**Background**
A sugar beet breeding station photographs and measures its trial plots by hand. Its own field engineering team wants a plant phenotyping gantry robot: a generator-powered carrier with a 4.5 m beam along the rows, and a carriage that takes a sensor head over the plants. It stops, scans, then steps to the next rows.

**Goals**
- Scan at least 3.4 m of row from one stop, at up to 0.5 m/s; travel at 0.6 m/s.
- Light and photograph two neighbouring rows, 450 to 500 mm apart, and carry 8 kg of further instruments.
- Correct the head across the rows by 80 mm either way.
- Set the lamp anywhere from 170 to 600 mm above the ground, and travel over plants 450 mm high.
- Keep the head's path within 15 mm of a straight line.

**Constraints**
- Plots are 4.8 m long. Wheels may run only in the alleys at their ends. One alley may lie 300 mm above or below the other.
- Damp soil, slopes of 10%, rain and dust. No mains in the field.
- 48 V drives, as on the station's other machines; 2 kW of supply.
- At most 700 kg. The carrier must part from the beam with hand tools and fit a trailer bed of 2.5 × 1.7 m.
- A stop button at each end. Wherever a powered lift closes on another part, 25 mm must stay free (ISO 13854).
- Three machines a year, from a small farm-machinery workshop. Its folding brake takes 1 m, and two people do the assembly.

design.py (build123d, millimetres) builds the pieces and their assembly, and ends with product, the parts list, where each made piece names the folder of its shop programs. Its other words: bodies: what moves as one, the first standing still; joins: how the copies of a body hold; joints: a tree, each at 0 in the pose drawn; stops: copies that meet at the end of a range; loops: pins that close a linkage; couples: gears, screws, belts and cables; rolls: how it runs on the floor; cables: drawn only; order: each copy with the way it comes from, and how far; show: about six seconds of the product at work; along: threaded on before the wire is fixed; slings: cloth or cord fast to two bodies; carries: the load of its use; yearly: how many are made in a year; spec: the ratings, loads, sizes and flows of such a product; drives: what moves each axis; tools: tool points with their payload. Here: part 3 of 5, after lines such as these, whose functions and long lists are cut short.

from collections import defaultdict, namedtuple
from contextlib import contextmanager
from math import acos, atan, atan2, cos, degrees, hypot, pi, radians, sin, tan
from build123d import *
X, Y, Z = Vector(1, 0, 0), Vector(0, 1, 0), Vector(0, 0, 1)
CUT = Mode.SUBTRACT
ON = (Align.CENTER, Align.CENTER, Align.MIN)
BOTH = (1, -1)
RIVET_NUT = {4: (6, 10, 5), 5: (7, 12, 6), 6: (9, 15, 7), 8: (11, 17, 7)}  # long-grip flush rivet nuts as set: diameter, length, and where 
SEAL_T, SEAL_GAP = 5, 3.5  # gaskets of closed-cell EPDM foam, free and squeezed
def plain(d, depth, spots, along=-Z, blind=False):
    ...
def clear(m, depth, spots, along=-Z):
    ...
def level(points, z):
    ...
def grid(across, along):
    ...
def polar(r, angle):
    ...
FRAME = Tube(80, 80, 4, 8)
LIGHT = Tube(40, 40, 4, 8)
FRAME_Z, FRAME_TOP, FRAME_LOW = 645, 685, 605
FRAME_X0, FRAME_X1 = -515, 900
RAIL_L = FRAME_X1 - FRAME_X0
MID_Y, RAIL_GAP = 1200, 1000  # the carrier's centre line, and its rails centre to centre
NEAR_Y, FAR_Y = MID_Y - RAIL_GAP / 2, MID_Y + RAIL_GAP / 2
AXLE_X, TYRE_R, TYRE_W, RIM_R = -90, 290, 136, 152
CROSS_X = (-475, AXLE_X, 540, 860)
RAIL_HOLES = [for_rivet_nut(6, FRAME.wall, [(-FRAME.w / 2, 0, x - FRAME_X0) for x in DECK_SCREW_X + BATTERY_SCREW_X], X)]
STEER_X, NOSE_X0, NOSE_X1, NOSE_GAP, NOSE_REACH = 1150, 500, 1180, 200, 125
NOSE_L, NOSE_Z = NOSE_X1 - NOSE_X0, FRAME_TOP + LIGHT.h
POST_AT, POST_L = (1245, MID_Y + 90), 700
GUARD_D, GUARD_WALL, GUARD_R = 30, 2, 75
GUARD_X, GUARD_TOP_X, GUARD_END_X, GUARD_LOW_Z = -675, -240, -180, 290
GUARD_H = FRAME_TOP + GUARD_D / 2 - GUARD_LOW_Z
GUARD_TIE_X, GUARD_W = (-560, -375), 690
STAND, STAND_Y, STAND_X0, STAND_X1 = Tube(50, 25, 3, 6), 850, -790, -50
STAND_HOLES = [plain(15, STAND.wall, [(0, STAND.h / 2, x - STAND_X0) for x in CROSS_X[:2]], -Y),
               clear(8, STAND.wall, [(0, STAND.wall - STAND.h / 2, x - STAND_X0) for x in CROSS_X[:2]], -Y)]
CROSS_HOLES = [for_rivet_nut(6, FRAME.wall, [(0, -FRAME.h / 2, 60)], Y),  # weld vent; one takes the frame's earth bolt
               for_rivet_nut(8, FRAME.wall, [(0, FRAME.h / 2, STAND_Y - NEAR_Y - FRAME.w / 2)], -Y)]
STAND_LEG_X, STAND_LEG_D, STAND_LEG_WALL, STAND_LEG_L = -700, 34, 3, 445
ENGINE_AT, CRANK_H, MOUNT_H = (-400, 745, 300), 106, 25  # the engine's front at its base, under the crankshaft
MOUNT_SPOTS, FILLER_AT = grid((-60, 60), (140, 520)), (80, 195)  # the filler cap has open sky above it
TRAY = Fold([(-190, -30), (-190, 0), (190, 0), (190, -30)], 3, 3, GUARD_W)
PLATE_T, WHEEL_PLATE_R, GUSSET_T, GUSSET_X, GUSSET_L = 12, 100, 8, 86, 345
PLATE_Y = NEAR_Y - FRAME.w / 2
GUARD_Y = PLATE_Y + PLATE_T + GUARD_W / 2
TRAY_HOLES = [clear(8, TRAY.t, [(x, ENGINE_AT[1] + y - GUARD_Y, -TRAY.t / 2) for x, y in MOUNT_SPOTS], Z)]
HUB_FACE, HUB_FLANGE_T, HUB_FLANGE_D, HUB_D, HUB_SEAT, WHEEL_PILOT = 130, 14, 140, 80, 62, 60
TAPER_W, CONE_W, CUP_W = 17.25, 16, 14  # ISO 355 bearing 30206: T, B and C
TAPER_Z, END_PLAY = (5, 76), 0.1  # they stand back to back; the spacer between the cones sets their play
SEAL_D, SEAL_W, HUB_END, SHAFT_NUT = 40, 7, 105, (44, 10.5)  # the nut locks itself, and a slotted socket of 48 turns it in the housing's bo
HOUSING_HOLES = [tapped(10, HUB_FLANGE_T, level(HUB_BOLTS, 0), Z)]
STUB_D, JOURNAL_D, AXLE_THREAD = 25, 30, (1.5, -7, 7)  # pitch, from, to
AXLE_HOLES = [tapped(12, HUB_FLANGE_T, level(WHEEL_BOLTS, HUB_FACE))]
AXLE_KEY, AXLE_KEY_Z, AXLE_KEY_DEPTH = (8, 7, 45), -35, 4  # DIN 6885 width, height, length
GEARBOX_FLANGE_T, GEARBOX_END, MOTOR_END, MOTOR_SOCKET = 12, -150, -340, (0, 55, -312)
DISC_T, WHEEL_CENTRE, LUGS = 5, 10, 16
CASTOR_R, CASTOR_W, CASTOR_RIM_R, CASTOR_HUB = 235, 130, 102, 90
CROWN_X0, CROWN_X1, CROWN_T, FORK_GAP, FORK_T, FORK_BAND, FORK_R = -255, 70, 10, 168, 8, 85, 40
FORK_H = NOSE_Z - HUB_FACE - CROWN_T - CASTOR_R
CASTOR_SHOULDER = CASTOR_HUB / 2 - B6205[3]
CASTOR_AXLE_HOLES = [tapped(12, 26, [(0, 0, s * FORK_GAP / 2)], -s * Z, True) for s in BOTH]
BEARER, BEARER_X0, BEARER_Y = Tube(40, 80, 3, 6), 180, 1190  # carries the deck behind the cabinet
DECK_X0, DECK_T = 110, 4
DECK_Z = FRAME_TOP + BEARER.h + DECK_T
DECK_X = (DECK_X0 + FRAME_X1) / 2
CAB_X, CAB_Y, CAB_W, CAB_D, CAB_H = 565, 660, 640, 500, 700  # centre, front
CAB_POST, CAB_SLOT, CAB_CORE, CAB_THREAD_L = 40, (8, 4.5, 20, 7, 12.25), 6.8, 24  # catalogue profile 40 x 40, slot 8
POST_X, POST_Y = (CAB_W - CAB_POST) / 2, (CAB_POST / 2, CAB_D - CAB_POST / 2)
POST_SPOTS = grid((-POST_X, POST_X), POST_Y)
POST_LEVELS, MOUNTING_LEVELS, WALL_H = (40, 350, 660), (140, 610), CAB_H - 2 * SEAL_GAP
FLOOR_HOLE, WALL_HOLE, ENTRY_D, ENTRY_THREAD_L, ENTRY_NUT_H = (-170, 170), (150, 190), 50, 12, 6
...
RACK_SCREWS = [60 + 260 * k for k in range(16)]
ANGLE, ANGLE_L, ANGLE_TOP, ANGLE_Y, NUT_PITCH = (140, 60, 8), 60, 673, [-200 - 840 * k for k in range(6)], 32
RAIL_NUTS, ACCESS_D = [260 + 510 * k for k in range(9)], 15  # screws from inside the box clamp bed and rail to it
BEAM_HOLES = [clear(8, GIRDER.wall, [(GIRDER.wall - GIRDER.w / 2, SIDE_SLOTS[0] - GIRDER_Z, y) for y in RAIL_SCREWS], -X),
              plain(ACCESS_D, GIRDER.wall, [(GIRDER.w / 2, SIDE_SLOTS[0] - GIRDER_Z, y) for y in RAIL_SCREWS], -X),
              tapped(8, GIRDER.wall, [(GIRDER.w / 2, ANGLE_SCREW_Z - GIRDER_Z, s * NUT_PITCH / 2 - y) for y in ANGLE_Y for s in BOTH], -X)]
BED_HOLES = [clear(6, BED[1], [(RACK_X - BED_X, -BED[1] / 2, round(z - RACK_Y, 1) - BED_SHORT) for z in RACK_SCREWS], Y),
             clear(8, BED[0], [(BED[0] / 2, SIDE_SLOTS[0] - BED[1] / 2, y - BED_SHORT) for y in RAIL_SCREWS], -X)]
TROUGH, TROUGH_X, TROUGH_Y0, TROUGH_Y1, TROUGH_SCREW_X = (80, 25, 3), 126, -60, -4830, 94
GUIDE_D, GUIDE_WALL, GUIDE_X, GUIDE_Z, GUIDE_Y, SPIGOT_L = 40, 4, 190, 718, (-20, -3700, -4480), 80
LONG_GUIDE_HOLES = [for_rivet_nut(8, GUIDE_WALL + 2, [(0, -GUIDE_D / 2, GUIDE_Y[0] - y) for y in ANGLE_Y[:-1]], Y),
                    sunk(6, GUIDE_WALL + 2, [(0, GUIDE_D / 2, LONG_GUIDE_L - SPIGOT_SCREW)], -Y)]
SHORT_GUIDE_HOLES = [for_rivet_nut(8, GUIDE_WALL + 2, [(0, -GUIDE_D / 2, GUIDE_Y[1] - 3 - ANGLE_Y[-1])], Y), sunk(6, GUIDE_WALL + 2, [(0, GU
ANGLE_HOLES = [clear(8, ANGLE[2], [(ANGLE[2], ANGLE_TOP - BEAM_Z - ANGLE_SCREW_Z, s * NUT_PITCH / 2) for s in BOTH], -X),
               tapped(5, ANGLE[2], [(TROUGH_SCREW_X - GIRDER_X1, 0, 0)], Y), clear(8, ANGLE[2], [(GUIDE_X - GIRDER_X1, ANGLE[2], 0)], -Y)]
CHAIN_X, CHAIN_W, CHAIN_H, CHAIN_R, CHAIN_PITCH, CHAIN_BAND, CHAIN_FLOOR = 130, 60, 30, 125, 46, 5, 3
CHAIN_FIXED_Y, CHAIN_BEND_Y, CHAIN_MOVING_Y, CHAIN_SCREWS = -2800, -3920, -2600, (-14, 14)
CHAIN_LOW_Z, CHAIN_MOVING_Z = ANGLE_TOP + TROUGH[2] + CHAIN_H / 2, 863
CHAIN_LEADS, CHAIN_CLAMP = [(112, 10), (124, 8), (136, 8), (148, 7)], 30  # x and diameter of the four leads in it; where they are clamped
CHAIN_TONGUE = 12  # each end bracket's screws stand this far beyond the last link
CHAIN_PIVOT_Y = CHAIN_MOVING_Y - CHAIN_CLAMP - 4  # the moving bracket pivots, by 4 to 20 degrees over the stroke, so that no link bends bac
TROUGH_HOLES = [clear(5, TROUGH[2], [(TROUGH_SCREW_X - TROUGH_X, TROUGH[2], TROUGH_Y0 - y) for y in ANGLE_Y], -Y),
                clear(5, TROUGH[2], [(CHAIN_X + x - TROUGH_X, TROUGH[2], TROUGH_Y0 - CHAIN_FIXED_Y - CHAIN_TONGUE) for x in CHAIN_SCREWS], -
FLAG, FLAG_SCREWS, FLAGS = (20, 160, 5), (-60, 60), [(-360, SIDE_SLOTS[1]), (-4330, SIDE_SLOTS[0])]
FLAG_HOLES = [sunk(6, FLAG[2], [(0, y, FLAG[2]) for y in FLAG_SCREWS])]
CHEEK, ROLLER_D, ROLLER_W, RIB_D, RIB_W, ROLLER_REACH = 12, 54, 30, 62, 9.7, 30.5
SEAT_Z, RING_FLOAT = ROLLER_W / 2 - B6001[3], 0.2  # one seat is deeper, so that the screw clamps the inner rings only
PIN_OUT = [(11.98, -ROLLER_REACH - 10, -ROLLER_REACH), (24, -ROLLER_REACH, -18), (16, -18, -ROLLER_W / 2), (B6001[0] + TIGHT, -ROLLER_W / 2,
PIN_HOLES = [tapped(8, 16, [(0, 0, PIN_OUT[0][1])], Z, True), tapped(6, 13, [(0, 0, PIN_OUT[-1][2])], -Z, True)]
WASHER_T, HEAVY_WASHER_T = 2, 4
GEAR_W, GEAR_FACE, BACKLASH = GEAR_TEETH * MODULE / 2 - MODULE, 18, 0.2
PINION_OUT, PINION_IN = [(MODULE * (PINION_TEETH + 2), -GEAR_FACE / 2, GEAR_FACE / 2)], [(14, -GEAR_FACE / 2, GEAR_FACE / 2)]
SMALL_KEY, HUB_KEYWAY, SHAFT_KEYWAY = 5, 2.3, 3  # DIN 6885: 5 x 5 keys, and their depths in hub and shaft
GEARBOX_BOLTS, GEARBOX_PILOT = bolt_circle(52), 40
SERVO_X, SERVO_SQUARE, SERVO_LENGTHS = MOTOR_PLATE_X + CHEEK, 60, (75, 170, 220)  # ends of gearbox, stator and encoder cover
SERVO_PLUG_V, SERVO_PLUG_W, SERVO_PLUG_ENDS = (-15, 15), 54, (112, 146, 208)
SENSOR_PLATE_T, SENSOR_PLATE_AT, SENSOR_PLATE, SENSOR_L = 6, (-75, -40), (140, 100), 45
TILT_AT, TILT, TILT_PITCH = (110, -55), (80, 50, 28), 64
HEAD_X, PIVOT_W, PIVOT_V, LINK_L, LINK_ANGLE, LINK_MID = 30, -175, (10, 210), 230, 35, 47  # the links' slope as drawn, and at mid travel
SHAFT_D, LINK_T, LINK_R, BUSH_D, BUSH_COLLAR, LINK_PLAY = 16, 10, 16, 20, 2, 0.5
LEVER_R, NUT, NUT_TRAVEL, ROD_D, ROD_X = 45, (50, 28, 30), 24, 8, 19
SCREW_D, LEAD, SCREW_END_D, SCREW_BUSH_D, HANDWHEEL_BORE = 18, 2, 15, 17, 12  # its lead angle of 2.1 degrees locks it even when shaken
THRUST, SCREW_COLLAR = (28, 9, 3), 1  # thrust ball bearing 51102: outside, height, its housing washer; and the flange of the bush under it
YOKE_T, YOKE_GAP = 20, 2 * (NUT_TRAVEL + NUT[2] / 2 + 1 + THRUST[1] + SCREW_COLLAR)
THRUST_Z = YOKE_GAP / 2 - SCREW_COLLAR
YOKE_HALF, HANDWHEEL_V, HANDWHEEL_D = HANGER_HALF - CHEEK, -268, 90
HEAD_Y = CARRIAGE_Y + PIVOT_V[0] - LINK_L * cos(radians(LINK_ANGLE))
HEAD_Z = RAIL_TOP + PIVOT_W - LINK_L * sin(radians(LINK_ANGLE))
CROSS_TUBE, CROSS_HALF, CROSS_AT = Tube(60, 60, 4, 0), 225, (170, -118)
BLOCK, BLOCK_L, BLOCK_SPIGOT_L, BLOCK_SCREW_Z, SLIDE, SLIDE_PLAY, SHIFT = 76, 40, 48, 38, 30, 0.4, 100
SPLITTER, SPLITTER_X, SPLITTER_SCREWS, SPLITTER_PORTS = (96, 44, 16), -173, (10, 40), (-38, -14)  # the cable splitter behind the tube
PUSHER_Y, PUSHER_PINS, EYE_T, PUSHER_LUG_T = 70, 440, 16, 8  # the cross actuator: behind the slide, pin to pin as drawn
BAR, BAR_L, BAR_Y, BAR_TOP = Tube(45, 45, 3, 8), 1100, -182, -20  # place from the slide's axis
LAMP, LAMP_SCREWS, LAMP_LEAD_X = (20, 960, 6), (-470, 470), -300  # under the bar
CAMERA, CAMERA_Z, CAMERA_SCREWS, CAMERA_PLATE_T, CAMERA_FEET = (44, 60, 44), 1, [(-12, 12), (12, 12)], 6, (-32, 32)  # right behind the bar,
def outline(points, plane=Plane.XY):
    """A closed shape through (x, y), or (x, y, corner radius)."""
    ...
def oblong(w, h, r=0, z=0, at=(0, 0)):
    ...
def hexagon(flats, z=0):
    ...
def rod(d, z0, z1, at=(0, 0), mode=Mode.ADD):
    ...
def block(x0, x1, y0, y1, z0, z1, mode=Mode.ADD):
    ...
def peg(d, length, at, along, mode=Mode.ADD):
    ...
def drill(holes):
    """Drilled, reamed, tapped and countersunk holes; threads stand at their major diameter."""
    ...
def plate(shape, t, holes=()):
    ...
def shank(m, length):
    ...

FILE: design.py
def make_module(name):
    with BuildPart() as p:
        half = [(17.5, 7.5), (17.5, 6.5), (17, 6.5), (18.5, 3), (42, 3), (42, 50), (22, 50), (22, 72)]
        extrude(outline(half + [(-a, b) for a, b in half[::-1]], Plane.YZ), MODULES[name][0] / 2, both=True)
    return p.part


def make_filter_fan():  # its mat and the slope of its louvres are left out
    with BuildPart() as p:
        extrude(oblong(FAN, FAN, 6), 25)
        rod(FAN - 10, 0, 25, mode=CUT)
        rod(42, 2, 25)
        with Locations((0, 0, 22)), GridLocations(0, 12, 1, 9):
            Box(FAN - 6, 4, 3, align=ON)
        drill([clear(4, 25, level(FAN_SPOTS, 25))])
    return p.part


def make_door_hinge():
    """The fixed leaf, with the pin along x; the other leaf lands on its ledge."""
    w, h, back = HINGE[0], HINGE[1] / 2, -HINGE_LEAF - DOOR_FACE - SEAL_GAP
    with BuildPart() as p:
        extrude(outline([(0, 0), polar(12, DOOR_SWING), (-h, 0), (-h, back), (0, back)], Plane.YZ), w / 2, both=True)
        peg(2 * HINGE_LEAF, w, (-w / 2, 0, 0), X)
        peg(2 * HINGE_LEAF + 0.4, w / 2 + 0.4, (-w / 4 - 0.2, 0, 0), X, CUT)
        peg(5, w, (-w / 2, 0, 0), X)
        drill([plain(5, 10, [(s * HINGE_PITCH[0] / 2, -HINGE_PITCH[1] / 2, back) for s in BOTH], Z)])
    return p.part


def make_hinge_leaf():
    w, h = HINGE[0], HINGE[1] / 2
    with BuildPart() as p:
        block(-w / 2, w / 2, 2, h, -HINGE_LEAF, 0)
        for s in BOTH:
            peg(2 * HINGE_LEAF + 0.4, w / 4, (s * w / 4, 0, 0), s * X, CUT)
        peg(2 * HINGE_LEAF, w / 2, (-w / 4, 0, 0), X)
        peg(5.1, w, (-w / 2, 0, 0), X, CUT)
        drill([plain(5, HINGE_LEAF, [(s * HINGE_PITCH[0] / 2, HINGE_PITCH[1] / 2, 0) for s in BOTH])])
    return p.part


def make_door_latch():
    """The housing; the ends of the recess in its flange stop the spindle after a quarter turn."""
    with BuildPart() as p:
        rod(28, 0, 4)
        rod(LATCH_D, 0.2 - LATCH_GRIP, 0)
        rod(10.2, -LATCH_GRIP, 4, mode=CUT)
        block(-9, 9, 0, 9, 0.5, 4, CUT)
    return p.part


def make_latch_spindle():
    with BuildPart() as p:
        rod(10, -LATCH_GRIP, 4)
        extrude(outline([(0, 0), (8.8, 0), (6, 6), (0, 8.8)], Plane.XY.offset(0.6)), 3.4, dir=Z)
        extrude(oblong(7, 7, 0, 4), 8)  # for the square key
        extrude(oblong(7, 7, 0, -LATCH_GRIP), -3)
    return p.part


def make_latch_cam():  # drawn with its screw's head
    with BuildPart() as p:
        extrude(oblong(18, 43, 6, -LATCH_GRIP, (0, 12.5)), -3)
        for s in BOTH:  # ramps that draw the door onto its gasket
            extrude(outline([(s * 2, -LATCH_GRIP), (s * 9, -LATCH_GRIP), (s * 9, -LATCH_GRIP - 2.2)], Plane.XZ.offset(-10)), 24, dir=Y, mode=CUT)
        extrude(oblong(7, 7, 0, -LATCH_GRIP), -3, mode=CUT)
        extrude(hexagon(10, -LATCH_GRIP - 3), -4)
    return p.part


def make_latch_nut():
    return plate(hexagon(27), LATCH_NUT_H, [plain(LATCH_D, LATCH_NUT_H, [(0, 0, LATCH_NUT_H)])])


def make_boom_socket():
    w, h, d = BOOM_SOCKET
    with BuildPart() as p:
        extrude(oblong(w + 28, h, 5), 4)
        extrude(oblong(w, h, 5), d)
        drill([clear(5, 4, level(BOOM_SOCKET_SPOTS, 4))])
    return p.part


def make_boom_plug():
    return plate(oblong(*BOOM_HOOD[:2], 5, BOOM_SOCKET[2]), BOOM_HOOD[2])


def make_beacon():
    with BuildPart() as p:
        extrude(oblong(LIGHT.w - 2 * LIGHT.wall, LIGHT.w - 2 * LIGHT.wall, LIGHT.r - LIGHT.wall), -25)
        revolve(outline([(0, 0), (40, 0), (36, 100, 25), (0, 100)], Plane.XZ), Axis.Z)
    return p.part


def make_isolator():
    """An enclosed switch with a rotary handle; its leads come in from behind."""
    w, h, d = ISOLATOR
    with BuildPart() as p:
        extrude(oblong(w, h, 8), d)
        rod(56, d, d + 5)
        extrude(oblong(14, 54, 5, d + 5), 20)
        drill([plain(5, 10, [(0, s * ISOLATOR_PITCH / 2, 0) for s in BOTH], Z)])
    return p.part


def make_stop_box():
    w, h, d = STOP_BOX
    with BuildPart() as p:
        extrude(oblong(w, h, 6), 5)
        extrude(oblong(w, h - 50, 6, 5), d - 5)
        rod(26, d, d + 4, (0, -30))  # reset button
        peg(14, SOCKET_L, (STOP_SOCKET_X, 25 - h / 2, 25), -Y)  # M12 socket
        drill([clear(5, 5, [(0, s * STOP_BOX_PITCH / 2, 5) for s in BOTH])])
    return p.part


def make_stop_button():
    with BuildPart() as p:
        revolve(outline([(0, 0), (14, 0), (14, 14), (20, 14), (20, 26, 7), (0, 28)], Plane.XZ), Axis.Z)
    return p.part


def make_sensor():
    with BuildPart() as p:
        rod(12, 0, SENSOR_L - 8)
        rod(9, SENSOR_L - 8, SENSOR_L)
    return p.part


def make_tilt_sensor():
    with BuildPart() as p:
        extrude(oblong(*TILT[:2], 5), 6)
        extrude(oblong(TILT[1], TILT[1], 5, 6), TILT[2] - 6)
        peg(12, 10, (0, 0, TILT[2]), Z)
        drill([clear(5, 6, [(s * TILT_PITCH / 2, 0, 6) for s in BOTH])])
    return p.part


def make_camera():
    with BuildPart() as p:
        extrude(oblong(*CAMERA[:2], 4), CAMERA[2])
        peg(34, 36, (0, -CAMERA[1] / 2, CAMERA[2] / 2), -Y)  # C-mount lens
        peg(14, SOCKET_L, (CAMERA[0] / 2, 0, CAMERA[2] / 2), X)  # M12 socket
        drill([plain(4, 8, level(CAMERA_SCREWS, 0), Z)])
    return p.part


def make_splitter():
    """Its inlet looks up, and the outlets for lamp and actuator look down."""
    with BuildPart() as p:
        extrude(oblong(*SPLITTER[:2], 4), SPLITTER[2])
        for x, s in ((SPLITTER_PORTS[0], -1), *((x, 1) for x in SPLITTER_PORTS)):
            peg(14, 10, (x, s * SPLITTER[1] / 2, SPLITTER[2] / 2), s * Y)
        drill([clear(4, SPLITTER[2], [(x, 0, SPLITTER[2]) for x in SPLITTER_SCREWS])])
    return p.part


def make_splitter_plug():
    with BuildPart() as p:
        revolve(outline([(0, 0), (7.5, 0), (7.5, 30), (5, 48), (0, 48)], Plane.XZ), Axis.Z)
    return p.part


def make_lamp_strip():
    return plate(oblong(*LAMP[:2]), LAMP[2], [clear(4, LAMP[2], [(0, y, LAMP[2]) for y in LAMP_SCREWS])])


def make_cable_tie():
    with BuildPart() as p:
        extrude(oblong(BAR.w + 2.4, BAR.h + 2.4, BAR.r + 1.2), 5)
        extrude(oblong(BAR.w, BAR.h, BAR.r), 5, mode=CUT)
        block(0, 7, BAR.h / 2 + 1, BAR.h / 2 + 6, -1, 6)
    return p.part


# ================================================================ bought: carriage and head drives
def make_rack():  # its four lengths are drawn as one
    pitch, line, flank = pi * MODULE, RACK_W - MODULE, tan(radians(20))
    tooth = [(s * ((pitch - BACKLASH) / 4 - h * flank), line + h) for s, h in ((-1, -1.25 * MODULE), (-1, MODULE), (1, MODULE), (1, -1.25 * MODULE))]
    teeth = [((k + 0.5) * pitch + a, z) for k in range(RACK_TEETH) for a, z in tooth]
    with BuildPart() as p:
        with BuildSketch(Plane.XZ):
            Polygon((0, 0), (RACK_L, 0), (RACK_L, tooth[0][1]), *teeth[::-1], (0, tooth[0][1]), align=None)
        extrude(amount=RACK_W / 2, both=True)
        drill([plain(6, 12, [(x, 0, 0) for x in RACK_SCREWS], Z)])
    return p.part


def make_buffer():
    with BuildPart() as p:
        revolve(outline([(0, -10), (4, -10), (4, 0), (BUFFER_D / 2, 0), (BUFFER_D / 2 - 3, BUFFER_L, 4), (0, BUFFER_L)], Plane.XZ), Axis.Z)
    return p.part


def chain_path(short=0):
    """The chain's middle line in y and z: from the fixed end round the bend, and on in the same sense down to the moving bracket's pivot."""
    top = CHAIN_LOW_Z + 2 * CHAIN_R
    with BuildLine() as path:
        Line((CHAIN_FIXED_Y - short, CHAIN_LOW_Z), (CHAIN_BEND_Y, CHAIN_LOW_Z))
        ThreePointArc((CHAIN_BEND_Y, CHAIN_LOW_Z), (CHAIN_BEND_Y - CHAIN_R, CHAIN_LOW_Z + CHAIN_R), (CHAIN_BEND_Y, top))
        TangentArc((CHAIN_BEND_Y, top), (CHAIN_PIVOT_Y, CHAIN_MOVING_Z), tangent=(1, 0))
    return Wire(path.edges())


def make_energy_chain():
    """Drawn with its width along z; each link has two side plates and two cross bars, and the four leads lie inside."""
    path = chain_path()
    count = round(path.length / CHAIN_PITCH)
    pins = [path.position_at(k / count) for k in range(count + 1)]
    with BuildPart() as link:
        pitch, half = path.length / count, CHAIN_W / 2
        for s in BOTH:
            extrude(oblong(pitch - 3, CHAIN_H, 3, s * half), -s * CHAIN_BAND)
            extrude(oblong(24, 16, 0, s * (half - 1.5), (pitch / 2, 0)), -s * (CHAIN_BAND - 2))
            block(-8, 8, s * CHAIN_H / 2, s * (CHAIN_H / 2 - CHAIN_FLOOR), 1 - half, half - 1)
    with BuildPart() as p:
        with Locations(*(Location((a + b) / 2, degrees(atan2((b - a).Y, (b - a).X))) for a, b in zip(pins, pins[1:]))):
            add(link.part)
        for s in BOTH:  # the cheeks of the pivoting bracket
            extrude(oblong(CHAIN_MOVING_Y - CHAIN_PIVOT_Y + 12, CHAIN_H, 8, s * (CHAIN_W / 2 + 2), ((CHAIN_MOVING_Y + CHAIN_PIVOT_Y - 12) / 2, CHAIN_MOVING_Z)), -s * (CHAIN_BAND + 1))
        for y, z in ((CHAIN_FIXED_Y, CHAIN_LOW_Z), (CHAIN_MOVING_Y, CHAIN_MOVING_Z)):
            block(y - 10, y + 2 * CHAIN_TONGUE - 2, z - CHAIN_H / 2, z - CHAIN_H / 2 + CHAIN_FLOOR, -CHAIN_W / 2, CHAIN_W / 2)
            block(y - CHAIN_CLAMP - 8, y - CHAIN_CLAMP, z - 8, z + 8, 2 - CHAIN_W / 2, CHAIN_W / 2 - 2)
            drill([clear(5, CHAIN_FLOOR, [(y + CHAIN_TONGUE, z - CHAIN_H / 2, x) for x in CHAIN_SCREWS], Y)])
        for x, d in CHAIN_LEADS:
            with BuildSketch(Plane((CHAIN_FIXED_Y - CHAIN_CLAMP - 4, CHAIN_LOW_Z, x - CHAIN_X), z_dir=-X)):
                Circle(d / 2)
            sweep(path=chain_path(CHAIN_CLAMP + 4).moved(Pos(Z=x - CHAIN_X)))
    return p.part


def make_servo_gearbox():
    with BuildPart() as p:
        rod(SERVO_SQUARE, 0, 55)
        rod(GEARBOX_PILOT - 0.02, -3, 0)
        extrude(oblong(SERVO_SQUARE, SERVO_SQUARE, 5, 55), SERVO_LENGTHS[0] - 55)
        rod(17.1, -3, 30, mode=CUT)
        rod(30.2, 19.9, 30, mode=CUT)
        drill([plain(5, 10, level(GEARBOX_BOLTS, 0), Z)])
    return p.part


def make_servo_shaft():
    shoulder = RACK_X + GEAR_FACE / 2 - SERVO_X
    with BuildPart() as p:
        rod(30, 20, 29.9)
        rod(17, shoulder, 20)
        rod(PINION_IN[0][0] - 0.01, shoulder - GEAR_FACE + 0.5, shoulder)
        block(4, 9, -SMALL_KEY / 2, SMALL_KEY / 2, shoulder - GEAR_FACE + 1, shoulder - 1)  # its key
        rod(5, shoulder - GEAR_FACE, shoulder - 4, mode=CUT)
    return p.part


def make_servo_motor():
    with BuildPart() as p:
        extrude(oblong(SERVO_SQUARE, SERVO_SQUARE, 5, SERVO_LENGTHS[0]), SERVO_LENGTHS[1] - SERVO_LENGTHS[0])
        for at in grid((-29, 29), (-29, 29)):
            rod(16, SERVO_LENGTHS[0] + 8, SERVO_LENGTHS[1], at, CUT)
    return p.part


def make_servo_cover():
    """The brake and encoder end, with its two angled M23 plugs."""
    with BuildPart() as p:
        extrude(oblong(SERVO_SQUARE, SERVO_SQUARE, 7, SERVO_LENGTHS[1]), SERVO_LENGTHS[2] - SERVO_LENGTHS[1])
        tail, nut, back = SERVO_PLUG_ENDS
        for v in SERVO_PLUG_V:
            peg(25, 38, (v, SERVO_SQUARE / 2, back - 13), Y)
            rod(26, nut, back, (v, SERVO_PLUG_W))
            rod(19, tail, nut, (v, SERVO_PLUG_W))
    return p.part


def make_lead_screw():
    end = PIVOT_V[0] - HANDWHEEL_V + 12
    with BuildPart() as p:
        rod(SCREW_D, THRUST[1] - THRUST_Z + 0.1, THRUST_Z - THRUST[1] - 0.1)
        rod(SCREW_END_D - 0.04, -YOKE_GAP / 2 - YOKE_T, end - 26)
        rod(HANDWHEEL_BORE - 0.04, end - 26, end)
        block(5, 7, -6, 6, end - 24, end, CUT)  # flat for the handwheel
    return p.part


def make_lead_nut():
    with BuildPart() as p:
        Box(*NUT)
        for s in BOTH:
            peg(ROD_D, LINK_T + 2, (s * NUT[0] / 2, 0, 0), s * X)
            rod(ROD_D + 0.1, -NUT[2], NUT[2], (s * ROD_X, 0), CUT)
        rod(SCREW_D + 0.1, -NUT[2], NUT[2], mode=CUT)
    return p.part


def make_handwheel():
    with BuildPart() as p:
        with Locations((0, 0, 6)):
            Torus(HANDWHEEL_D / 2 - 8, 8)
            with PolarLocations(22, 3, start_angle=60):
                Box(26, 12, 7)
        rod(28, -14, 12)
        rod(HANDWHEEL_BORE, -14, 12, mode=CUT)
        peg(5, 14, (0, 0, -6), X, CUT)
    return p.part


def make_set_screw():
    with BuildPart() as p:
        shank(5, 8)
        extrude(hexagon(2.5), -3, mode=CUT)
    return p.part


def make_clamp_lever(m, stud, reach):
    with BuildPart() as p:
        revolve(outline([(0, -stud), (m / 2, -stud), (m / 2, 0), (8, 0), (8, 6), (11, 8), (11, 28, 4), (0, 28)], Plane.XZ), Axis.Z)
        extrude(outline([(0, 14), (reach, 26, 3), (reach, 35, 3), (0, 26)], Plane.XZ), 7, both=True)
    return p.part


def make_pusher_case():
    """Its origin is the rear eye; the rod comes out along z."""
    with BuildPart() as p:
        peg(20, EYE_T, (0, -EYE_T / 2, 0), Y)
        block(-8, 8, -EYE_T / 2, EYE_T / 2, 0, 24)
        rod(36, 24, 95)
        rod(28, 95, 320)
        rod(20, 100, 310, mode=CUT)
        rod(14.2, 310, 320, mode=CUT)
        peg(8.4, EYE_T, (0, -EYE_T / 2, 0), Y, CUT)
    return p.part


def make_pusher_rod():
    with BuildPart() as p:
        rod(19.8, 100 + SHIFT, 310 - SHIFT)
        rod(14, 310 - SHIFT, PUSHER_PINS - 6)
        peg(20, EYE_T, (0, -EYE_T / 2, PUSHER_PINS), Y)
        peg(8.4, EYE_T, (0, -EYE_T / 2, PUSHER_PINS), Y, CUT)
    return p.part


# ================================================================ the robot put together, step by step
# Screws with no lock nut go in with medium thread locker.
# Gears, rollers and slides run open and can pinch: the robot works in a closed-off plot, with its beacon on and a stop button at each end.
PLACES, BODIES, JOINS, JOINTS, COUPLES, STOPS, ORDER = defaultdict(list), defaultdict(list), [], [], [], [], []
OPEN = [ORDER]  # the step lists of the groups that are being built


def frame(origin, x, y):
    return Plane(origin, x_dir=x, z_dir=x.cross(y)).location


def side(x, y, z):
    """Lays a piece's x along the beam and its y upward; its thickness runs along +x."""
    return frame((x, y, z), Y, Z)


def front(x, y, z):
    """Lays a piece's x across the beam and its y upward; its thickness runs along -y."""
    return frame((x, y, z), X, Z)


def aim(origin, z):
    return Plane(origin, z_dir=z).location


def point(place, at=(0, 0, 0)):
    return (place * Pos(*at)).position


def heading(place, way=Z):
    return point(place, way) - place.position


def listed(v):
    return [round(a, 4) + 0 for a in v]


def copy(piece, place, body):
    PLACES[piece].append(place)
    BODIES[body].append(name := f"{piece}-{len(PLACES[piece])}")
    return name


def step(names, way=Z, travel=60, **words):
    OPEN[-1].append({"put": list(names), **(words or ({"from": listed(way), "travel": travel} if OPEN[-1] else {}))})
    return names


def put(piece, places, body, way=Z, travel=60, join=None, to=()):
    """One step: copies of a piece come from one side, and are joined to those named."""
    names = step([copy(piece, place, body) for place in (places if isinstance(places, list) else [places])], way, travel)
    JOINS.extend([name, other, join] for name in names for other in to)
    return names


@contextmanager
def group(name, way=Z, travel=60):
    OPEN.append([])
    yield
    ORDER.append({"group": name, "steps": OPEN.pop()})
    step(["@" + name], way, travel)


def screws(piece, place, holes, body, grip=0, then=()):
    """A screw in each of the holes, its head standing off their mouths by grip; then: its further way out of a tight place."""
    out, length = -heading(place, holes.along), int(piece.rpartition("x")[2])
    names = [copy(piece, place * aim(Vector(spot) - holes.along * grip, -holes.along), body) for spot in holes.spots]
    return step(names, path=[listed(move) for move in (out * (length + 8), *then)]) if then else step(names, out, length + 2)


def rivet_nuts(place, holes, body, wall):
    m = next(m for m, size in RIVET_NUT.items() if size[0] == holes.d)
    put(f"Rivet nut M{m}", [place * aim(spot, -holes.along) for spot in holes.spots], body, -heading(place, holes.along), RIVET_NUT[m][1] + 2, "crimp", wall)


def cable_entry(at, wall):
    put("Cable entry", at, "carrier", heading(at), ENTRY_THREAD_L + 2)
    put("Entry nut", at * aim((0, 0, -wall), -Z), "carrier", -heading(at), ENTRY_THREAD_L)


def earth_stud(place, holes):
    """A bolt and nut on a bare spot of the sheet; the second nut holds the wire's ring."""
    screws("Hexagon bolt M6x20", place, holes, "carrier")
    at = place * aim(Vector(holes.spots[0]) + holes.along * holes.depth, holes.along)
    put("Nut M6", at, "carrier", heading(at), 20)
    put("Lock nut M6", at * Pos(Z=5.2), "carrier", heading(at), 15)
    return point(at, (0, 0, 5.2))


def bearing(kind, place, inner_body, outer_body, way, travel, housing=(), shaft=()):
    inner, outer = step([copy(f"Bearing {kind} inner", place, inner_body), copy(f"Bearing {kind} outer", place, outer_body)], way, travel)
    JOINS.extend([[outer, name, "press"] for name in housing] + [[inner, name, "press"] for name in shaft])
    return inner


def joint(name, kind, on, at, axis, moves=None, **words):
    JOINTS.append({"name": name, "type": kind, "on": on, "moves": moves or name, "at": listed(at), "axis": listed(axis), **words})


def wheel_mount(hub, body, rail):
    """A plate and two gussets, welded under a frame tube."""
    out = heading(hub)
    mount = put("Wheel plate", hub * Pos(Z=-PLATE_T), body, -Z, 30, "weld", rail)
    gussets = put("Gusset", [hub * frame((s * GUSSET_X - GUSSET_T / 2, FRAME_LOW - TYRE_R, -PLATE_T), -Z, Y) for s in BOTH], body, -out, 70, "weld", rail + mount)
    return mount + gussets[1:]


def hub_drive(name, hub, on, unit=("Wheel gearbox", "Gearbox output", "Wheel motor"), axis=Y, then=(), **words):
    """A housing with two taper roller bearings, seal and axle on one side of a plate, and a braked gearmotor on the other."""
    out = heading(hub)
    with group(name + " hub", out, 70):
        housing = put("Hub housing", hub, on)
        rings = [bearing(30206, hub * Pos(Z=TAPER_Z[0]), name, on, -out, 35, housing)]
        put("Hub spacer", hub, name, out, 90)
        rings.append(bearing(30206, hub * frame((0, 0, TAPER_Z[1] + TAPER_W), X, -Y), name, on, out, 35, housing))
        put("Shaft seal", hub * Pos(Z=HUB_END - SEAL_W), on, out, 10, "press", housing)
        put("Hub axle", hub, name, out, 170, "press", rings)
        put("Shaft nut", hub * Pos(Z=TAPER_Z[0] - SHAFT_NUT[1]), name, -out, 70)
        put("Axle key", hub * Pos(STUB_D / 2 - AXLE_KEY_DEPTH, 0, AXLE_KEY_Z), name, heading(hub, X), 70)
    case, output, motor = step([copy(piece, hub, body) for piece, body in zip(unit, (on, name, on))], -out, 58)
    for pair, s in ((slice(2), 1), (slice(2, 4), -1)):
        screws("Cap screw M10x35", hub, HOUSING_HOLES[0]._replace(spots=HOUSING_HOLES[0].spots[pair]), on, PLATE_T + GEARBOX_FLANGE_T, then and (-50 * out, s * 25 * Z, *then))
    joint(name, "hinge", on, hub.position, axis, **words)
    return [case, output]


def drive_wheel(name, hub):
    centre = hub * Pos(Z=HUB_FACE + WHEEL_CENTRE)
    step([copy("Drive rim", centre, name), tyre := copy("Lug tyre", centre, name)], heading(hub), 90)
    screws("Hexagon bolt M12x20", hub, AXLE_HOLES[0], name, DISC_T)
    return [name, tyre]


def plate_across(s, piece, body, x, near, t, z, way, to=()):
    """A plate square to the beam, welded on at the root (1) or, mirrored, at the outer end (-1)."""
    return put(piece, front(x, max(end_y(s, near), end_y(s, near + t)), z), body, way, 30, "weld", to)


def plate_along(piece, body, middle, x, y, t, way, to, travel=190):
    return put(piece, frame(middle, x, y) * Pos(Z=-t / 2), body, way, travel, "weld", to)


def slide_pads(at, faces, levels, body):
    for out, holes in zip(faces, pad_holes(faces, levels)):
        put("Slide pad", [at * frame(out * (MAST.w / 2 + PAD_PLAY) + Z * z, Z.cross(out), Z) for z in levels], body, Z, levels[-1] + 60)
        from_below = [-80 * Z] * (out == Y and body == "lift")  # under the yaw arm
        step([copy("Nut M8", at * aim(spot, out), body) for spot in holes.spots], path=[listed(move) for move in (14 * out, *from_below)])
        screws(f"Hexagon bolt M8x{PAD_BOLT_L}", at, holes, body, MAST.w / 2 + PAD_PLAY + PAD[2] - DIMPLE[1] + PAD_BOLT_L - SLEEVE.w / 2, from_below)


def sleeve_at(s):
    return Pos(AXLE_X, end_y(s, MAST_Y), SLEEVE_Z)


def sleeve_cheeks(s, piece, body, to):
    """The two cheeks on a sleeve's sides; one carries the lift's two lugs."""
    cheeks = [plate_along(piece, body, (AXLE_X + k * (SLEEVE.w + SLEEVE_CHEEK_T) / 2, end_y(s, 0), 0), s * Y, Z, SLEEVE_CHEEK_T, k * X, to, 20)[0] for k in BOTH]
    for near in (LIFT_LUG_Y, MAST_Y + MAST.w / 2):
        plate_across(s, "Lift lug", body, AXLE_X, near, LUG_T, LIFT_PIN_Z, X, cheeks[:1])
    return cheeks


def sleeve_fittings(s, body):
    slide_pads(sleeve_at(s), PAD_FACES, PAD_LEVELS, body)
    box = sleeve_at(s) * frame((-SLEEVE.w / 2, 0, STOP_BOX_Z - SLEEVE_Z), -Y, Z)
    step([copy("Stop box", box, body), copy("Stop button", box * Pos(0, 60, STOP_BOX[2]), body)], -X, 50)
    screws("Cap screw M5x10", sleeve_at(s), SLEEVE_HOLES[-1], body, 5)


def beam_end(s):
    """The welded bracket: at the root (1) with two lugs for the boom's pin, at the outer end (-1) with the leg's sleeve."""
    run, rise = polar(1, SLOPE)
    with group("root bracket" if s > 0 else "outer bracket", s * Y, 70):
        back = plate_across(s, "Bracket back", "beam", 0, BACK_Y, BACK_T, 0, -s * Y)
        high = plate_along("High cheek", "beam", (BRACKET_X1 - CHEEK_T / 2, end_y(s, 0), 0), s * Y, Z, CHEEK_T, X, back)
        ends = back + plate_across(s, "End plate", "beam", 0, FLANGE_T, END_T, 0, -s * Y, high)
        floor = plate_along("Bracket floor", "beam", (0, end_y(s, BRACKET_Y), BRACKET_LOW + SLOPE_T / 2), X, s * Y, SLOPE_T, -Z, ends + high)
        low = plate_along("Low cheek", "beam", (BRACKET_X0 + CHEEK_T / 2, end_y(s, BRACKET_Y), 0), s * Y, Z, CHEEK_T, -X, ends + floor)
        plate_along("Bracket slope", "beam", (0, end_y(s, BRACKET_Y + 1.4 * run - SLOPE_T / 2 * rise), SLOPE_Z0 + 1.4 * rise + SLOPE_T / 2 * run), X, Vector(0, s * run, rise), SLOPE_T, Z, ends + high + low)
        if s > 0:
            put("Boom lug", [side(x, 0, 0) for x in BOOM_LUG_X], "beam", Y, 20, "weld", back)
            step([copy("Boom socket", BOOM_SOCKET_AT, "beam"), copy("Boom plug", BOOM_SOCKET_AT, "beam")], X, 20)
            screws("Cap screw M5x12", BOOM_SOCKET_AT, plain(5, 0, level(BOOM_SOCKET_SPOTS, 4)), "beam")
        else:
            sleeve_cheeks(s, "Leg cheek", "beam", back + put("Sleeve", sleeve_at(s), "beam", -Y, 20))
            sleeve_fittings(s, "beam")
        put("Harness bush", aim((HARNESS_AT[0], end_y(s, BRACKET_Y), HARNESS_AT[1]), s * Y), "beam", s * Y, 15, "press", ends[1:])
    put("Hexagon bolt M12x30", [aim((x, end_y(s, BRACKET_Y), z), s * Y) for x, z in END_BOLTS], "beam", s * Y, 32)


def end_y(s, y):
    return y if s > 0 else -BEAM_L - y


def mast_at(s):
    return Pos(AXLE_X, end_y(s, MAST_Y), MAST_Z) * Rot(Z=90 - 90 * s)


def mast(s, body, tube):
    foot = put("Mast foot", Pos(AXLE_X, end_y(s, NEAR_Y), FRAME_TOP), body, Z, 20, "weld", tube)
    put("Mast", mast_at(s), body, Z, 20, "weld", foot)


def lift_actuator(s, body, sleeve_body):
    """The actuator stands between the sleeve's lugs, and pulls them up toward the mast's head."""
    back, pin_z = MAST_Y + MAST.w / 2, LIFT_PIN_Z + LIFT_PINS
    with group("root mast head" if s > 0 else "outer mast head", s * Y, 60):
        head = put("Mast head", front(AXLE_X, max(end_y(s, back), end_y(s, back + LUG_T)), pin_z), body)
        carrying = plate_across(s, "Lug block", body, AXLE_X + SLEEVE.w / 2 + SLEEVE_CHEEK_T - LUG_BLOCK[0] / 2, LIFT_LUG_Y, LUG_BLOCK[2], pin_z, -s * Y, head)
        plate_across(s, "Lift lug", body, AXLE_X, LIFT_LUG_Y, LUG_T, pin_z, X, carrying)
    for x, y, z in MAST_HOLES[0].spots:
        put("Mast spacer", mast_at(s) * aim((x, -MAST_SPACER_L / 2, z), Y), body, Z, 130)
    screws("Hexagon bolt M10x90", mast_at(s), MAST_HOLES[0], body, LUG_T)
    put("Lock nut M10", [mast_at(s) * aim(Vector(spot) - MAST.h * Y, -Y) for spot in MAST_HOLES[0].spots], body, -s * Y, 25)
    put("Mast cap", mast_at(s) * Pos(Z=MAST_L), body, Z, 20, "press", [f"Mast-{1 + (s < 0)}"])
    at = Pos(AXLE_X + LIFT_X, end_y(s, MAST_Y + LIFT_Y), LIFT_PIN_Z) * Rot(Z=90 - 90 * s)
    unit = step([copy("Lift actuator", at, sleeve_body), copy("Lift rod", at, body)], X, 70)
    for z, owner in ((0, sleeve_body), (LIFT_PINS, body)):
        put("Lift shim", at * aim((0, -LIFT_EYE / 2, z), -Y), owner, X, 40)  # fills the play, so that the bolt clamps the eye
        screws("Hexagon bolt M12x60", at, plain(12, 0, [(0, -LIFT_EYE / 2, z)], Y), owner, LUG_PLAY + LUG_T, [-30 * s * Y, 1200 * Z])  # class 8.8
        put("Lock nut M12", at * aim((0, LIFT_EYE / 2 + LUG_T, z), Y), owner, s * Y, 20)
    return unit


def roller(name, piece, at, grip=0):
    """A wheel on two bearings and a pin, bolted into a plate."""
    out = heading(at)
    with group(name, out, 12):
        wheel = put(piece, at, name)
        rings = [bearing(6001, at * Pos(Z=-ROLLER_W / 2), "carriage", name, -out, 10, wheel)]
        put("Race spacer", at, "carriage", out, 25)
        rings.append(bearing(6001, at * Pos(Z=SEAT_Z), "carriage", name, out, 10, wheel))
        put("Roller pin", at, "carriage", -out, 32, "press", rings)
        put("Race washer", at * Pos(Z=ROLLER_W / 2), "carriage", out, 5)
        screws("Button screw M6x12", at, PIN_HOLES[1], "carriage", 1.9)
    face = -ROLLER_REACH - CHEEK - grip
    put("Heavy washer", at * Pos(Z=face - HEAVY_WASHER_T), "carriage", -out, 5)
    screws("Hexagon bolt M8x25" if grip else "Hexagon bolt M8x20", at, PIN_HOLES[0], "carriage", PIN_OUT[0][1] - face + HEAVY_WASHER_T)
    joint(name, "hinge", "carriage", at.position, X)
    return wheel[0]


BEAM, CAR, CAB = front(GIRDER_X0 + GIRDER.w / 2, 0, BEAM_Z + GIRDER_Z), Pos(0, CARRIAGE_Y, RAIL_TOP), Pos(CAB_X, CAB_Y, DECK_Z)
BOOM_PIN_AT, BOOM_SOCKET_AT = side(0, BOOM_Y, BOOM_Z), side(BRACKET_X1, *BOOM_PLUG_AT)

BATTERY_BOX_AT = frame((BATTERY_X, PLATE_Y - DECK_T - BOX_D / 2, BATTERY_Z), Y, -X)
BATTERY_AT = BATTERY_BOX_AT * Pos(-BATTERY_OUT, 0, BOX_T)
HUBS = {"near wheel": front(AXLE_X, PLATE_Y, TYRE_R), "far wheel": frame((AXLE_X, 2 * MID_Y - PLATE_Y, TYRE_R), -X, Z),
        "outer wheel": frame((AXLE_X, end_y(-1, PLATE_Y), TYRE_R), -X, Z), "steering": frame((STEER_X, MID_Y, NOSE_Z), X, -Y)}
HEAD = Pos(HEAD_X, HEAD_Y, HEAD_Z)
SHIFTER = HEAD * Pos(0, *CROSS_AT)
SPLITTER_AT, CAMERA_PLATE_AT = SHIFTER * frame((SPLITTER_X, CROSS_TUBE.w / 2, 0), X, -Z), SHIFTER * frame((0, BAR_Y + BAR.w / 2, 0), -X, Z)
SCREW_AT = CAR * front(HEAD_X, PIVOT_V[0], PIVOT_W - LEVER_R)
ROCKERS = {name: CAR * side(HEAD_X, v, PIVOT_W) * Rot(Z=90 + LINK_ANGLE - LINK_MID) for name, v in zip(("front links", "rear links"), PIVOT_V)}
DRIVES, WHEELS, EARTH_STUDS = {}, [], []


def build_carrier():
    rails_at = [side(FRAME_X0, NEAR_Y, FRAME_Z), frame((FRAME_X0, FAR_Y, FRAME_Z), -Y, -Z)]
    rails = put("Frame rail", rails_at, "carrier")
    cross_at = [frame((x, NEAR_Y + FRAME.w / 2, FRAME_Z), -X, Z) for x in CROSS_X]
    cross = put("Cross member", cross_at, "carrier", Z, 90, "weld", rails)
    bearer = put("Deck bearer", bearer_at := side(BEARER_X0, BEARER_Y, FRAME_TOP + BEARER.h / 2), "carrier", Z, 20, "weld", cross[2:])
    mounts = [wheel_mount(HUBS[name], "carrier", [rail]) for name, rail in zip(("near wheel", "far wheel"), rails)]
    nose = put("Nose tube", [side(NOSE_X0, MID_Y + s * NOSE_GAP / 2, FRAME_TOP + LIGHT.h / 2) for s in BOTH], "carrier", Z, 20, "weld", cross[2:])
    nose = put("Nose plate", HUBS["steering"] * Pos(Z=-PLATE_T), "carrier", Z, 20, "weld", nose)
    post = put("Beacon post", Pos(*POST_AT, NOSE_Z + PLATE_T), "carrier", Z, 20, "weld", nose)
    mast(1, "carrier", rails[:1])
    foot = put("Mast foot", Pos(AXLE_X, YAW_Y, FRAME_TOP) * Rot(Z=90), "carrier", Z, 20, "weld", cross[1:2])
    put("Yaw post", Pos(AXLE_X, YAW_Y, MAST_Z), "carrier", Z, 20, "weld", foot)
    hoops = [put("Guard hoop", front(GUARD_X, GUARD_Y + s * (GUARD_D - GUARD_W) / 2, GUARD_LOW_Z), "carrier", -X, 450, "weld", to)[0] for s, to in zip(BOTH, (rails[:1] + mounts[0], cross[:1]))]
    tray_at = Pos(ENGINE_AT[0], GUARD_Y, GUARD_LOW_Z - (GUARD_D + TRAY.t) / 2)
    put("Engine tray", tray_at, "carrier", -Z, 100, "weld", hoops)
    ties = put("Guard tie", [front(x, GUARD_Y + GUARD_W / 2, FRAME_TOP + 1.5 * GUARD_D) for x in GUARD_TIE_X], "carrier", Z, 20, "weld", hoops)
    for s, hoop, tie, tie_x in zip(BOTH, hoops, ties, GUARD_TIE_X):
        put("Guard plug", [aim((x, GUARD_Y + s * (GUARD_D - GUARD_W) / 2, GUARD_LOW_Z + z), X) for x, z in ((GUARD_END_X, 0), (GUARD_TOP_X, GUARD_H))[s > 0:]], "carrier", X, 18, "press", [hoop])
        for end in BOTH:
            put("Guard plug", aim((tie_x, GUARD_Y + end * GUARD_W / 2, FRAME_TOP + 1.5 * GUARD_D), end * Y), "carrier", end * Y, 18, "press", [tie])
    for at, rail in zip(rails_at, rails):
        put("Frame cap", at * frame((0, 0, 0), X, -Y), "carrier", -X, 20, "press", [rail])
        put("Frame cap", at * Pos(Z=RAIL_L), "carrier", X, 20, "press", [rail])
        rivet_nuts(at, RAIL_HOLES[0], "carrier", [rail])
    rivet_nuts(bearer_at, BEARER_HOLES[0], "carrier", bearer)
    rivet_nuts(cross_at[2], CROSS_HOLES[0], "carrier", [cross[2]])
    for at, tube in zip(cross_at, cross[:2]):
        rivet_nuts(at, CROSS_HOLES[1], "carrier", [tube])
    put("Race washer", cross_at[2] * aim(CROSS_HOLES[0].spots[0], -Y), "carrier", -Z, 5)
    screws("Hexagon bolt M6x16", cross_at[2], CROSS_HOLES[0], "carrier", 1.6)  # the frame's earth
    EARTH_STUDS.append(point(cross_at[2], CROSS_HOLES[0].spots[0]) - 4 * Z)
    put("Beacon bush", aim((*POST_AT, NOSE_Z), -Z), "carrier", -Z, 15, "press", nose)
    put("Beacon", Pos(*POST_AT, NOSE_Z + PLATE_T + POST_L), "carrier", Z, 30, "press", post)
    with group("generator set", -X, 500):
        step([copy(piece, Pos(*ENGINE_AT), "carrier") for piece in ("Engine", "Fan cover", "Fuel tank", "Air cleaner", "Muffler", "Alternator")])
        put("Engine mount", [Pos(*ENGINE_AT) * Pos(x, y, -MOUNT_H) for x, y in MOUNT_SPOTS], "carrier", -Z, 15)
    screws("Hexagon bolt M8x12", tray_at, TRAY_HOLES[0], "carrier")
    with group("stand", -X, 700):
        bar = put("Stand bar", stand_at := side(STAND_X0, STAND_Y, FRAME_TOP + STAND.h / 2), "carrier")
        leg = put("Stand leg", Pos(STAND_LEG_X, STAND_Y, FRAME_TOP - STAND_LEG_L), "carrier", -Z, 20, "weld", bar)
        put("Stand foot", aim((STAND_LEG_X, STAND_Y, FRAME_TOP - STAND_LEG_L), -Z), "carrier", -Z, 20, "press", leg)
    put("Cap screw M8x20", [stand_at * aim(spot, Y) for spot in STAND_HOLES[1].spots], "carrier", Z, 45)
    for name in ("near wheel", "far wheel"):
        DRIVES[name] = hub_drive(name, HUBS[name], "carrier", then=[1600 * X])
        WHEELS.append(drive_wheel(name, HUBS[name]))


def build_steering():
    DRIVES["steering"] = hub_drive("steering", HUBS["steering"], "carrier", ("Steering gearbox", "Steering output", "Steering motor"), Z, range=[-45, 45])
    crown_at, axle = Pos(STEER_X, MID_Y, CASTOR_R + FORK_H), front(STEER_X, MID_Y, CASTOR_R)
    with group("fork", -Z, 30):
        crown = put("Fork crown", crown_at, "steering")
        put("Fork cheek", [axle * Pos(Z=z) for z in (FORK_GAP / 2, -FORK_GAP / 2 - FORK_T)], "steering", -Z, 20, "weld", crown)
    screws("Hexagon bolt M12x25", HUBS["steering"], AXLE_HOLES[0], "steering", CROWN_T)
    with group("steered wheel", X, 400):
        rim, tyre = step([copy("Castor rim", axle, "castor"), copy("Ribbed tyre", axle, "castor")])
        spindle = put("Castor axle", axle, "steering", Y, 160)
        for s in BOTH:
            bearing(6205, axle * aim((0, 0, s * CASTOR_SHOULDER), s * Z), "steering", "castor", -s * Y, 60, [rim], spindle)
            put("Castor spacer", axle * aim((0, 0, s * CASTOR_HUB / 2), s * Z), "steering", -s * Y, 45)
    for holes in CASTOR_AXLE_HOLES:
        screws("Hexagon bolt M12x30", axle, holes, "steering", FORK_T)
    joint("castor", "hinge", "steering", axle.position, Y)
    WHEELS.append(["castor", tyre])


def build_door(skirt_at):
    """It swings down on two torque hinges, which hold it at any angle and earth its frame through bare seats."""
    door_at, hinges_at = CAB * front(0, -WINDOW_T, 0), [CAB * front(x, -DOOR_FACE - HINGE_LEAF, HINGE_Z) for x in HINGE_X]
    latches_at = {f"latch {k}": CAB * front(x, -DOOR_FACE, z) for k, (x, z) in enumerate(LATCH_SPOTS, 1)}
    with group("door", -Y, 40):
        rim = put("Door frame", door_at, "door")
        window = put("Door window", CAB * front(0, 0, 0), "door", Y, 15, "glue", rim)
        for at in hinges_at:
            hinge = step([copy("Door hinge", at, "carrier"), copy("Hinge leaf", at, "door")], -Y, 30)
        screws("Button screw M5x8", door_at, DOOR_HOLES[0], "door")
        for name, at in latches_at.items():
            latch = step([copy("Door latch", at, "door"), copy("Latch spindle", at, name)], -Y, 25)
            put("Latch nut", at * aim((0, 0, -DOOR_FACE), -Z), "door", Y, 15)
            joint(name, "hinge", "door", at.position, -Y, range=[0, 90], holds_by=latch)
            STOPS.extend({"joint": name, "at": end, "between": latch} for end in (0, 90))
    screws("Button screw M5x12", skirt_at, SKIRT_HOLES[2], "carrier")
    for name, at in latches_at.items():
        put("Latch cam", at, name, Y, 15)
    joint("door", "hinge", "carrier", hinges_at[0].position, X, range=[0, DOOR_SWING], after=dict.fromkeys(latches_at, 90), holds_by=hinge)
    STOPS.extend([{"joint": "door", "at": 0, "between": [*window, "Cabinet post-1"]}, {"joint": "door", "at": DOOR_SWING, "between": hinge}])


def build_cabinet():
    deck_at, box_at, roof_at = frame((DECK_X, MID_Y, DECK_Z), Y, -X), BATTERY_BOX_AT, CAB * frame((0, 0, CAB_H), Y, -X)
    wall_at, board_at = CAB * front(0, 0, CAB_H / 2), CAB * front(0, 0, BOARD_Z)
    with group("cabinet", Z, 170):
        deck = put("Deck", deck_at, "carrier")
        cable_entry(CAB * Pos(*FLOOR_HOLE, 0), DECK_T)
        EARTH_STUDS.append(earth_stud(deck_at, DECK_HOLES[7]))
        put("Wall gasket", CAB * Pos(Y=CAB_D / 2), "carrier", Z, 30, "glue", deck)
        posts = put("Cabinet post", [CAB * Pos(x, y, 0) for x, y in POST_SPOTS], "carrier", Z, 20)
        screws("Cap screw M8x20", deck_at, DECK_HOLES[4], "carrier")
        nuts = [(s * CAB_W / 2, y, z, s * X) for s in BOTH for y, z in grid(POST_Y, POST_LEVELS)]
        nuts += [(s * (CAB_W / 2 - CAB_POST), y, z, -s * X) for s in BOTH for y, levels in zip(POST_Y, (POST_LEVELS, MOUNTING_LEVELS)) for z in levels]
        put("Post nut", [CAB * frame(at, Z.cross(out), Z) for *at, out in nuts], "carrier", Z, CAB_H)
        # Skirt and shell are bonded to the posts with MS polymer sealant, and the outer screws are set in it
        skirt = put("Cabinet skirt", wall_at, "carrier", Z, CAB_H, "glue", posts[::2])
        for holes in SKIRT_HOLES[:2]:
            screws("Button screw M5x12", wall_at, holes, "carrier")
        rivet_nuts(wall_at, SKIRT_HOLES[3], "carrier", skirt)
        put("Door gasket", wall_at * Pos(Z=-SEAL_GAP), "carrier", -Y, 15, "glue", skirt)
        put("Skirt strip", [CAB * front(x, SEAL_GAP, z) for x, z in STRIP_AT], "carrier", -Y, 15, "glue", skirt)
        EARTH_STUDS.append(earth_stud(wall_at, SKIRT_HOLES[5]))
        build_door(wall_at)
        with group("mounting plate", Z, 660):
            board = put("Mounting plate", board_at, "carrier")
            for holes in MOUNTING_HOLES[2:]:
                rivet_nuts(board_at, holes, "carrier", board)
            for name, (size, spots) in UNITS.items():
                put(name, [CAB * front(x, BOARD_Y, z) for x, z in spots], "carrier", -Y, 220)
            screws("Cap screw M5x16", board_at, MOUNTING_HOLES[2], "carrier", UNIT_EAR_T)
            rail = put("DIN rail", CAB * front(0, BOARD_Y, DIN_Z), "carrier", -Y, 20)
            screws("Button screw M5x12", board_at, MOUNTING_HOLES[3], "carrier", 1)
            for name, (w, spots) in MODULES.items():
                put(name, [CAB * front(x, BOARD_Y, DIN_Z) for x in spots], "carrier", -Y, 20, "snap", rail)
        for holes in MOUNTING_HOLES[:2]:
            screws("Button screw M5x12", board_at, holes, "carrier")
        shell = put("Cabinet shell", wall_at, "carrier", Z, CAB_H, "glue", posts)
        for holes in SHELL_HOLES[:2]:
            screws("Button screw M5x12", wall_at, holes, "carrier")
        cable_entry(wall_at * aim(SHELL_HOLES[2].spots[0], -X), SKIN_T)
        EARTH_STUDS.append(earth_stud(wall_at, SHELL_HOLES[5]))
        for name, at in ISOLATORS.items():
            put(name, CAB * frame((-CAB_W / 2 - SKIN_T, *at), -Y, Z), "carrier", -X, 20)
        screws("Cap screw M5x10", wall_at, SHELL_HOLES[3], "carrier", then=[20 * X, 300 * Z])
        rivet_nuts(wall_at, SHELL_HOLES[6], "carrier", shell)
        put("Outlet filter", CAB * frame((0, CAB_D + SKIN_T, OUTLET_Z), -X, Z), "carrier", Y, 30)
        screws("Cap screw M4x35", wall_at, SHELL_HOLES[6], "carrier", 25)
        with group("roof", Z, 30):
            roof = put("Cabinet roof", roof_at, "carrier")
            put("Wall gasket", CAB * Pos(0, CAB_D / 2, CAB_H - SEAL_T), "carrier", -Z, 30, "glue", roof)
            EARTH_STUDS.append(earth_stud(roof_at, ROOF_HOLES[1]))
        screws("Button screw M8x20", roof_at, ROOF_HOLES[0], "carrier")
    for holes in (*DECK_HOLES[:2], DECK_HOLES[6]):
        screws("Hexagon bolt M6x20", deck_at, holes, "carrier")
    with group("battery box", -Y, 40):
        box = put("Battery box", box_at, "carrier")
        for y, way in ((BOX_L / 2, -X), (BOX_T - BOX_L / 2, X)):
            put("Battery box end", box_at * front(0, y, 0), "carrier", way, 10, "weld", box)
        rivet_nuts(box_at, BATTERY_BOX_HOLES[2], "carrier", box)
    screws("Hexagon bolt M6x20", box_at, BATTERY_BOX_HOLES[0], "carrier", then=[-60 * Y, 1000 * Z])
    put("Battery grommet", deck_at * aim(DECK_HOLES[3].spots[0], -X), "carrier", -Y, 12, "snap", deck)
    put("Filter fan", CAB * front(FAN_AT[0], SEAL_GAP, FAN_AT[1]), "carrier", -Y, 30)
    screws("Cap screw M4x35", wall_at, SKIRT_HOLES[3], "carrier", 25)
    put("Battery", BATTERY_AT, "carrier", Z, 205)
    screws("Hexagon bolt M6x12", box_at, BATTERY_BOX_HOLES[1], "carrier")
    with group("battery lid", -Y, 200):
        lid = put("Battery lid", box_at * Pos(Z=BOX_H), "carrier")
        put("Lid seal", box_at * side(LID_LIP_X + BOX_T / 2, 0, BOX_H + LID_LIP_H - 2 - LID_SEAL_W / 2), "carrier", Y, 15, "glue", lid)
    screws("Button screw M4x12", box_at, BATTERY_BOX_HOLES[2], "carrier", BOX_T)


def build_lift():
    """The root sleeve with its yaw arm and the tube for the boom's pin, welded in one jig."""
    yaw_at, tube_at = Pos(AXLE_X, YAW_Y, YAW_Z - YAW_SLEEVE_L / 2), BOOM_PIN_AT * Pos(Z=PIVOT_TUBE_X)
    with group("root sleeve", Z, 1300):
        sleeve = put("Sleeve", sleeve_at(1), "lift")
        arm = put("Yaw arm", front(AXLE_X, YAW_Y - SLEEVE.w / 2, YAW_Z), "lift", Y, 20, "weld", sleeve)
        put("Yaw sleeve", yaw_at, "lift", Y, 20, "weld", arm)
        tube = put("Pivot tube", tube_at, "lift", X, 130, "weld", sleeve_cheeks(1, "Pivot cheek", "lift", sleeve + arm))
        for z, s in zip((PIVOT_TUBE_L, 0), BOTH):
            put("Pivot bush", tube_at * aim((0, 0, z), s * Z), "lift", s * X, 32, "press", tube)
        slide_pads(yaw_at, PAD_FACES[::2], [YAW_SLEEVE_L / 2], "lift")
        sleeve_fittings(1, "lift")
    put("Mast cap", Pos(AXLE_X, YAW_Y, MAST_Z + YAW_POST_L), "carrier", Z, 20, "press", ["Yaw post-1"])
    DRIVES["lift"] = lift_actuator(1, "carrier", "lift")
    joint("lift", "slide", "carrier", (AXLE_X, MAST_Y, SLEEVE_Z + SLEEVE_L / 2), Z, range=[0, LIFT])


def pin_boom():
    put("Boom pin", BOOM_PIN_AT, "beam", -X, 280)
    for holes in BOOM_PIN_HOLES:
        put("Pin washer", BOOM_PIN_AT * aim(holes.spots[0], -holes.along), "beam", -heading(BOOM_PIN_AT, holes.along), 10)
        screws("Hexagon bolt M10x25", BOOM_PIN_AT, holes, "beam", BOOM_WASHER_T)
    joint("boom", "hinge", "lift", point(BOOM_PIN_AT, (0, 0, PIVOT_TUBE_X + PIVOT_TUBE_L / 2)), X, "beam", range=[-BOOM_TILT, BOOM_TILT], after={"lift": LIFT}, holds_by="load")
    STOPS.extend({"joint": "boom", "at": s * BOOM_TILT, "between": ["Bracket back-1", "Pivot cheek-1"]} for s in BOTH)


def build_beam():
    beam = put("Beam", BEAM, "beam")
    for s in BOTH:
        plate_across(s, "Beam flange", "beam", 0, 0, FLANGE_T, 0, s * Y, beam)
    with group("rack", -X, 120):
        put("Rack bed", bed_at := front(BED_X, -BED_SHORT, BEAM_Z + BED[1] / 2), "beam")
        put("Rack", frame((RACK_X, RACK_Y, RAIL_TOP - RACK_W), -Y, X), "beam", Z, 35)
        screws("Cap screw M6x80", bed_at, BED_HOLES[0], "beam")
    with group("rail", -X, 1100):
        put("Rail", front(0, -RAIL_SHORT, BEAM_Z), "beam")
        flags = [frame((RAIL_X0, y, BEAM_Z + z), Z, Y) for y, z in FLAGS]
        put("Slot nut", [frame((RAIL_X1, -y, BEAM_Z + SIDE_SLOTS[0]), -Z, Y) for y in RAIL_NUTS], "beam", -Y, BEAM_L)
        put("Flag nut", [at * Pos(Y=y) for at in flags for y in FLAG_SCREWS], "beam", -Y, BEAM_L)
        put("Limit flag", flags, "beam", -X, 12)
        for at in flags:
            screws("Countersunk screw M6x16", at, FLAG_HOLES[0], "beam")
        with group("carriage", -Y, 2700):
            build_carriage()
            build_head()
    put("Cap screw M8x45", [BEAM * aim(spot, X) for spot in BEAM_HOLES[0].spots], "beam", X, 120)
    put("Hole plug", [BEAM * aim(spot, X) for spot in BEAM_HOLES[1].spots], "beam", X, 10, "press", beam)
    angles, trough_at = [frame((GIRDER_X1, y, ANGLE_TOP), X, -Z) for y in ANGLE_Y], front(TROUGH_X, TROUGH_Y0, ANGLE_TOP)
    put("Trough angle", angles, "beam", X, 20)
    put("Cap screw M8x20", [at * aim(spot, X) for at in angles for spot in ANGLE_HOLES[0].spots], "beam", X, 22)
    put("Trough", trough_at, "beam", Z, 80)
    screws("Button screw M5x10", trough_at, TROUGH_HOLES[0], "beam")
    put("Guide post", [Pos(GUIDE_X, y, ANGLE_TOP) for y in ANGLE_Y], "beam", Z, 40)
    with group("guide tube", Z, 60):
        spigot = put("Guide spigot", front(GUIDE_X, GUIDE_Y[1], GUIDE_Z), "beam")
        for piece, start, end, way, holes in (("Long guide", GUIDE_Y[0], GUIDE_Y[0], Y, LONG_GUIDE_HOLES), ("Short guide", GUIDE_Y[1] - 3, GUIDE_Y[2], -Y, SHORT_GUIDE_HOLES)):
            tube = put(piece, tube_at := front(GUIDE_X, start, GUIDE_Z), "beam", way, 45, "glue", spigot)
            screws("Countersunk screw M6x16", tube_at, holes[1], "beam")
            rivet_nuts(tube_at, holes[0], "beam", tube)
            put("Guide plug", aim((GUIDE_X, end, GUIDE_Z), way), "beam", way, 18, "press", tube)
    put("Cap screw M8x50", [aim((GUIDE_X, y, ANGLE_TOP - ANGLE[2]), -Z) for y in ANGLE_Y], "beam", -Z, 52)
    for s in BOTH:
        put("Buffer", aim((BUFFER_AT[0], end_y(s, 0), BUFFER_AT[1]), -s * Y), "beam", -s * Y, 15)
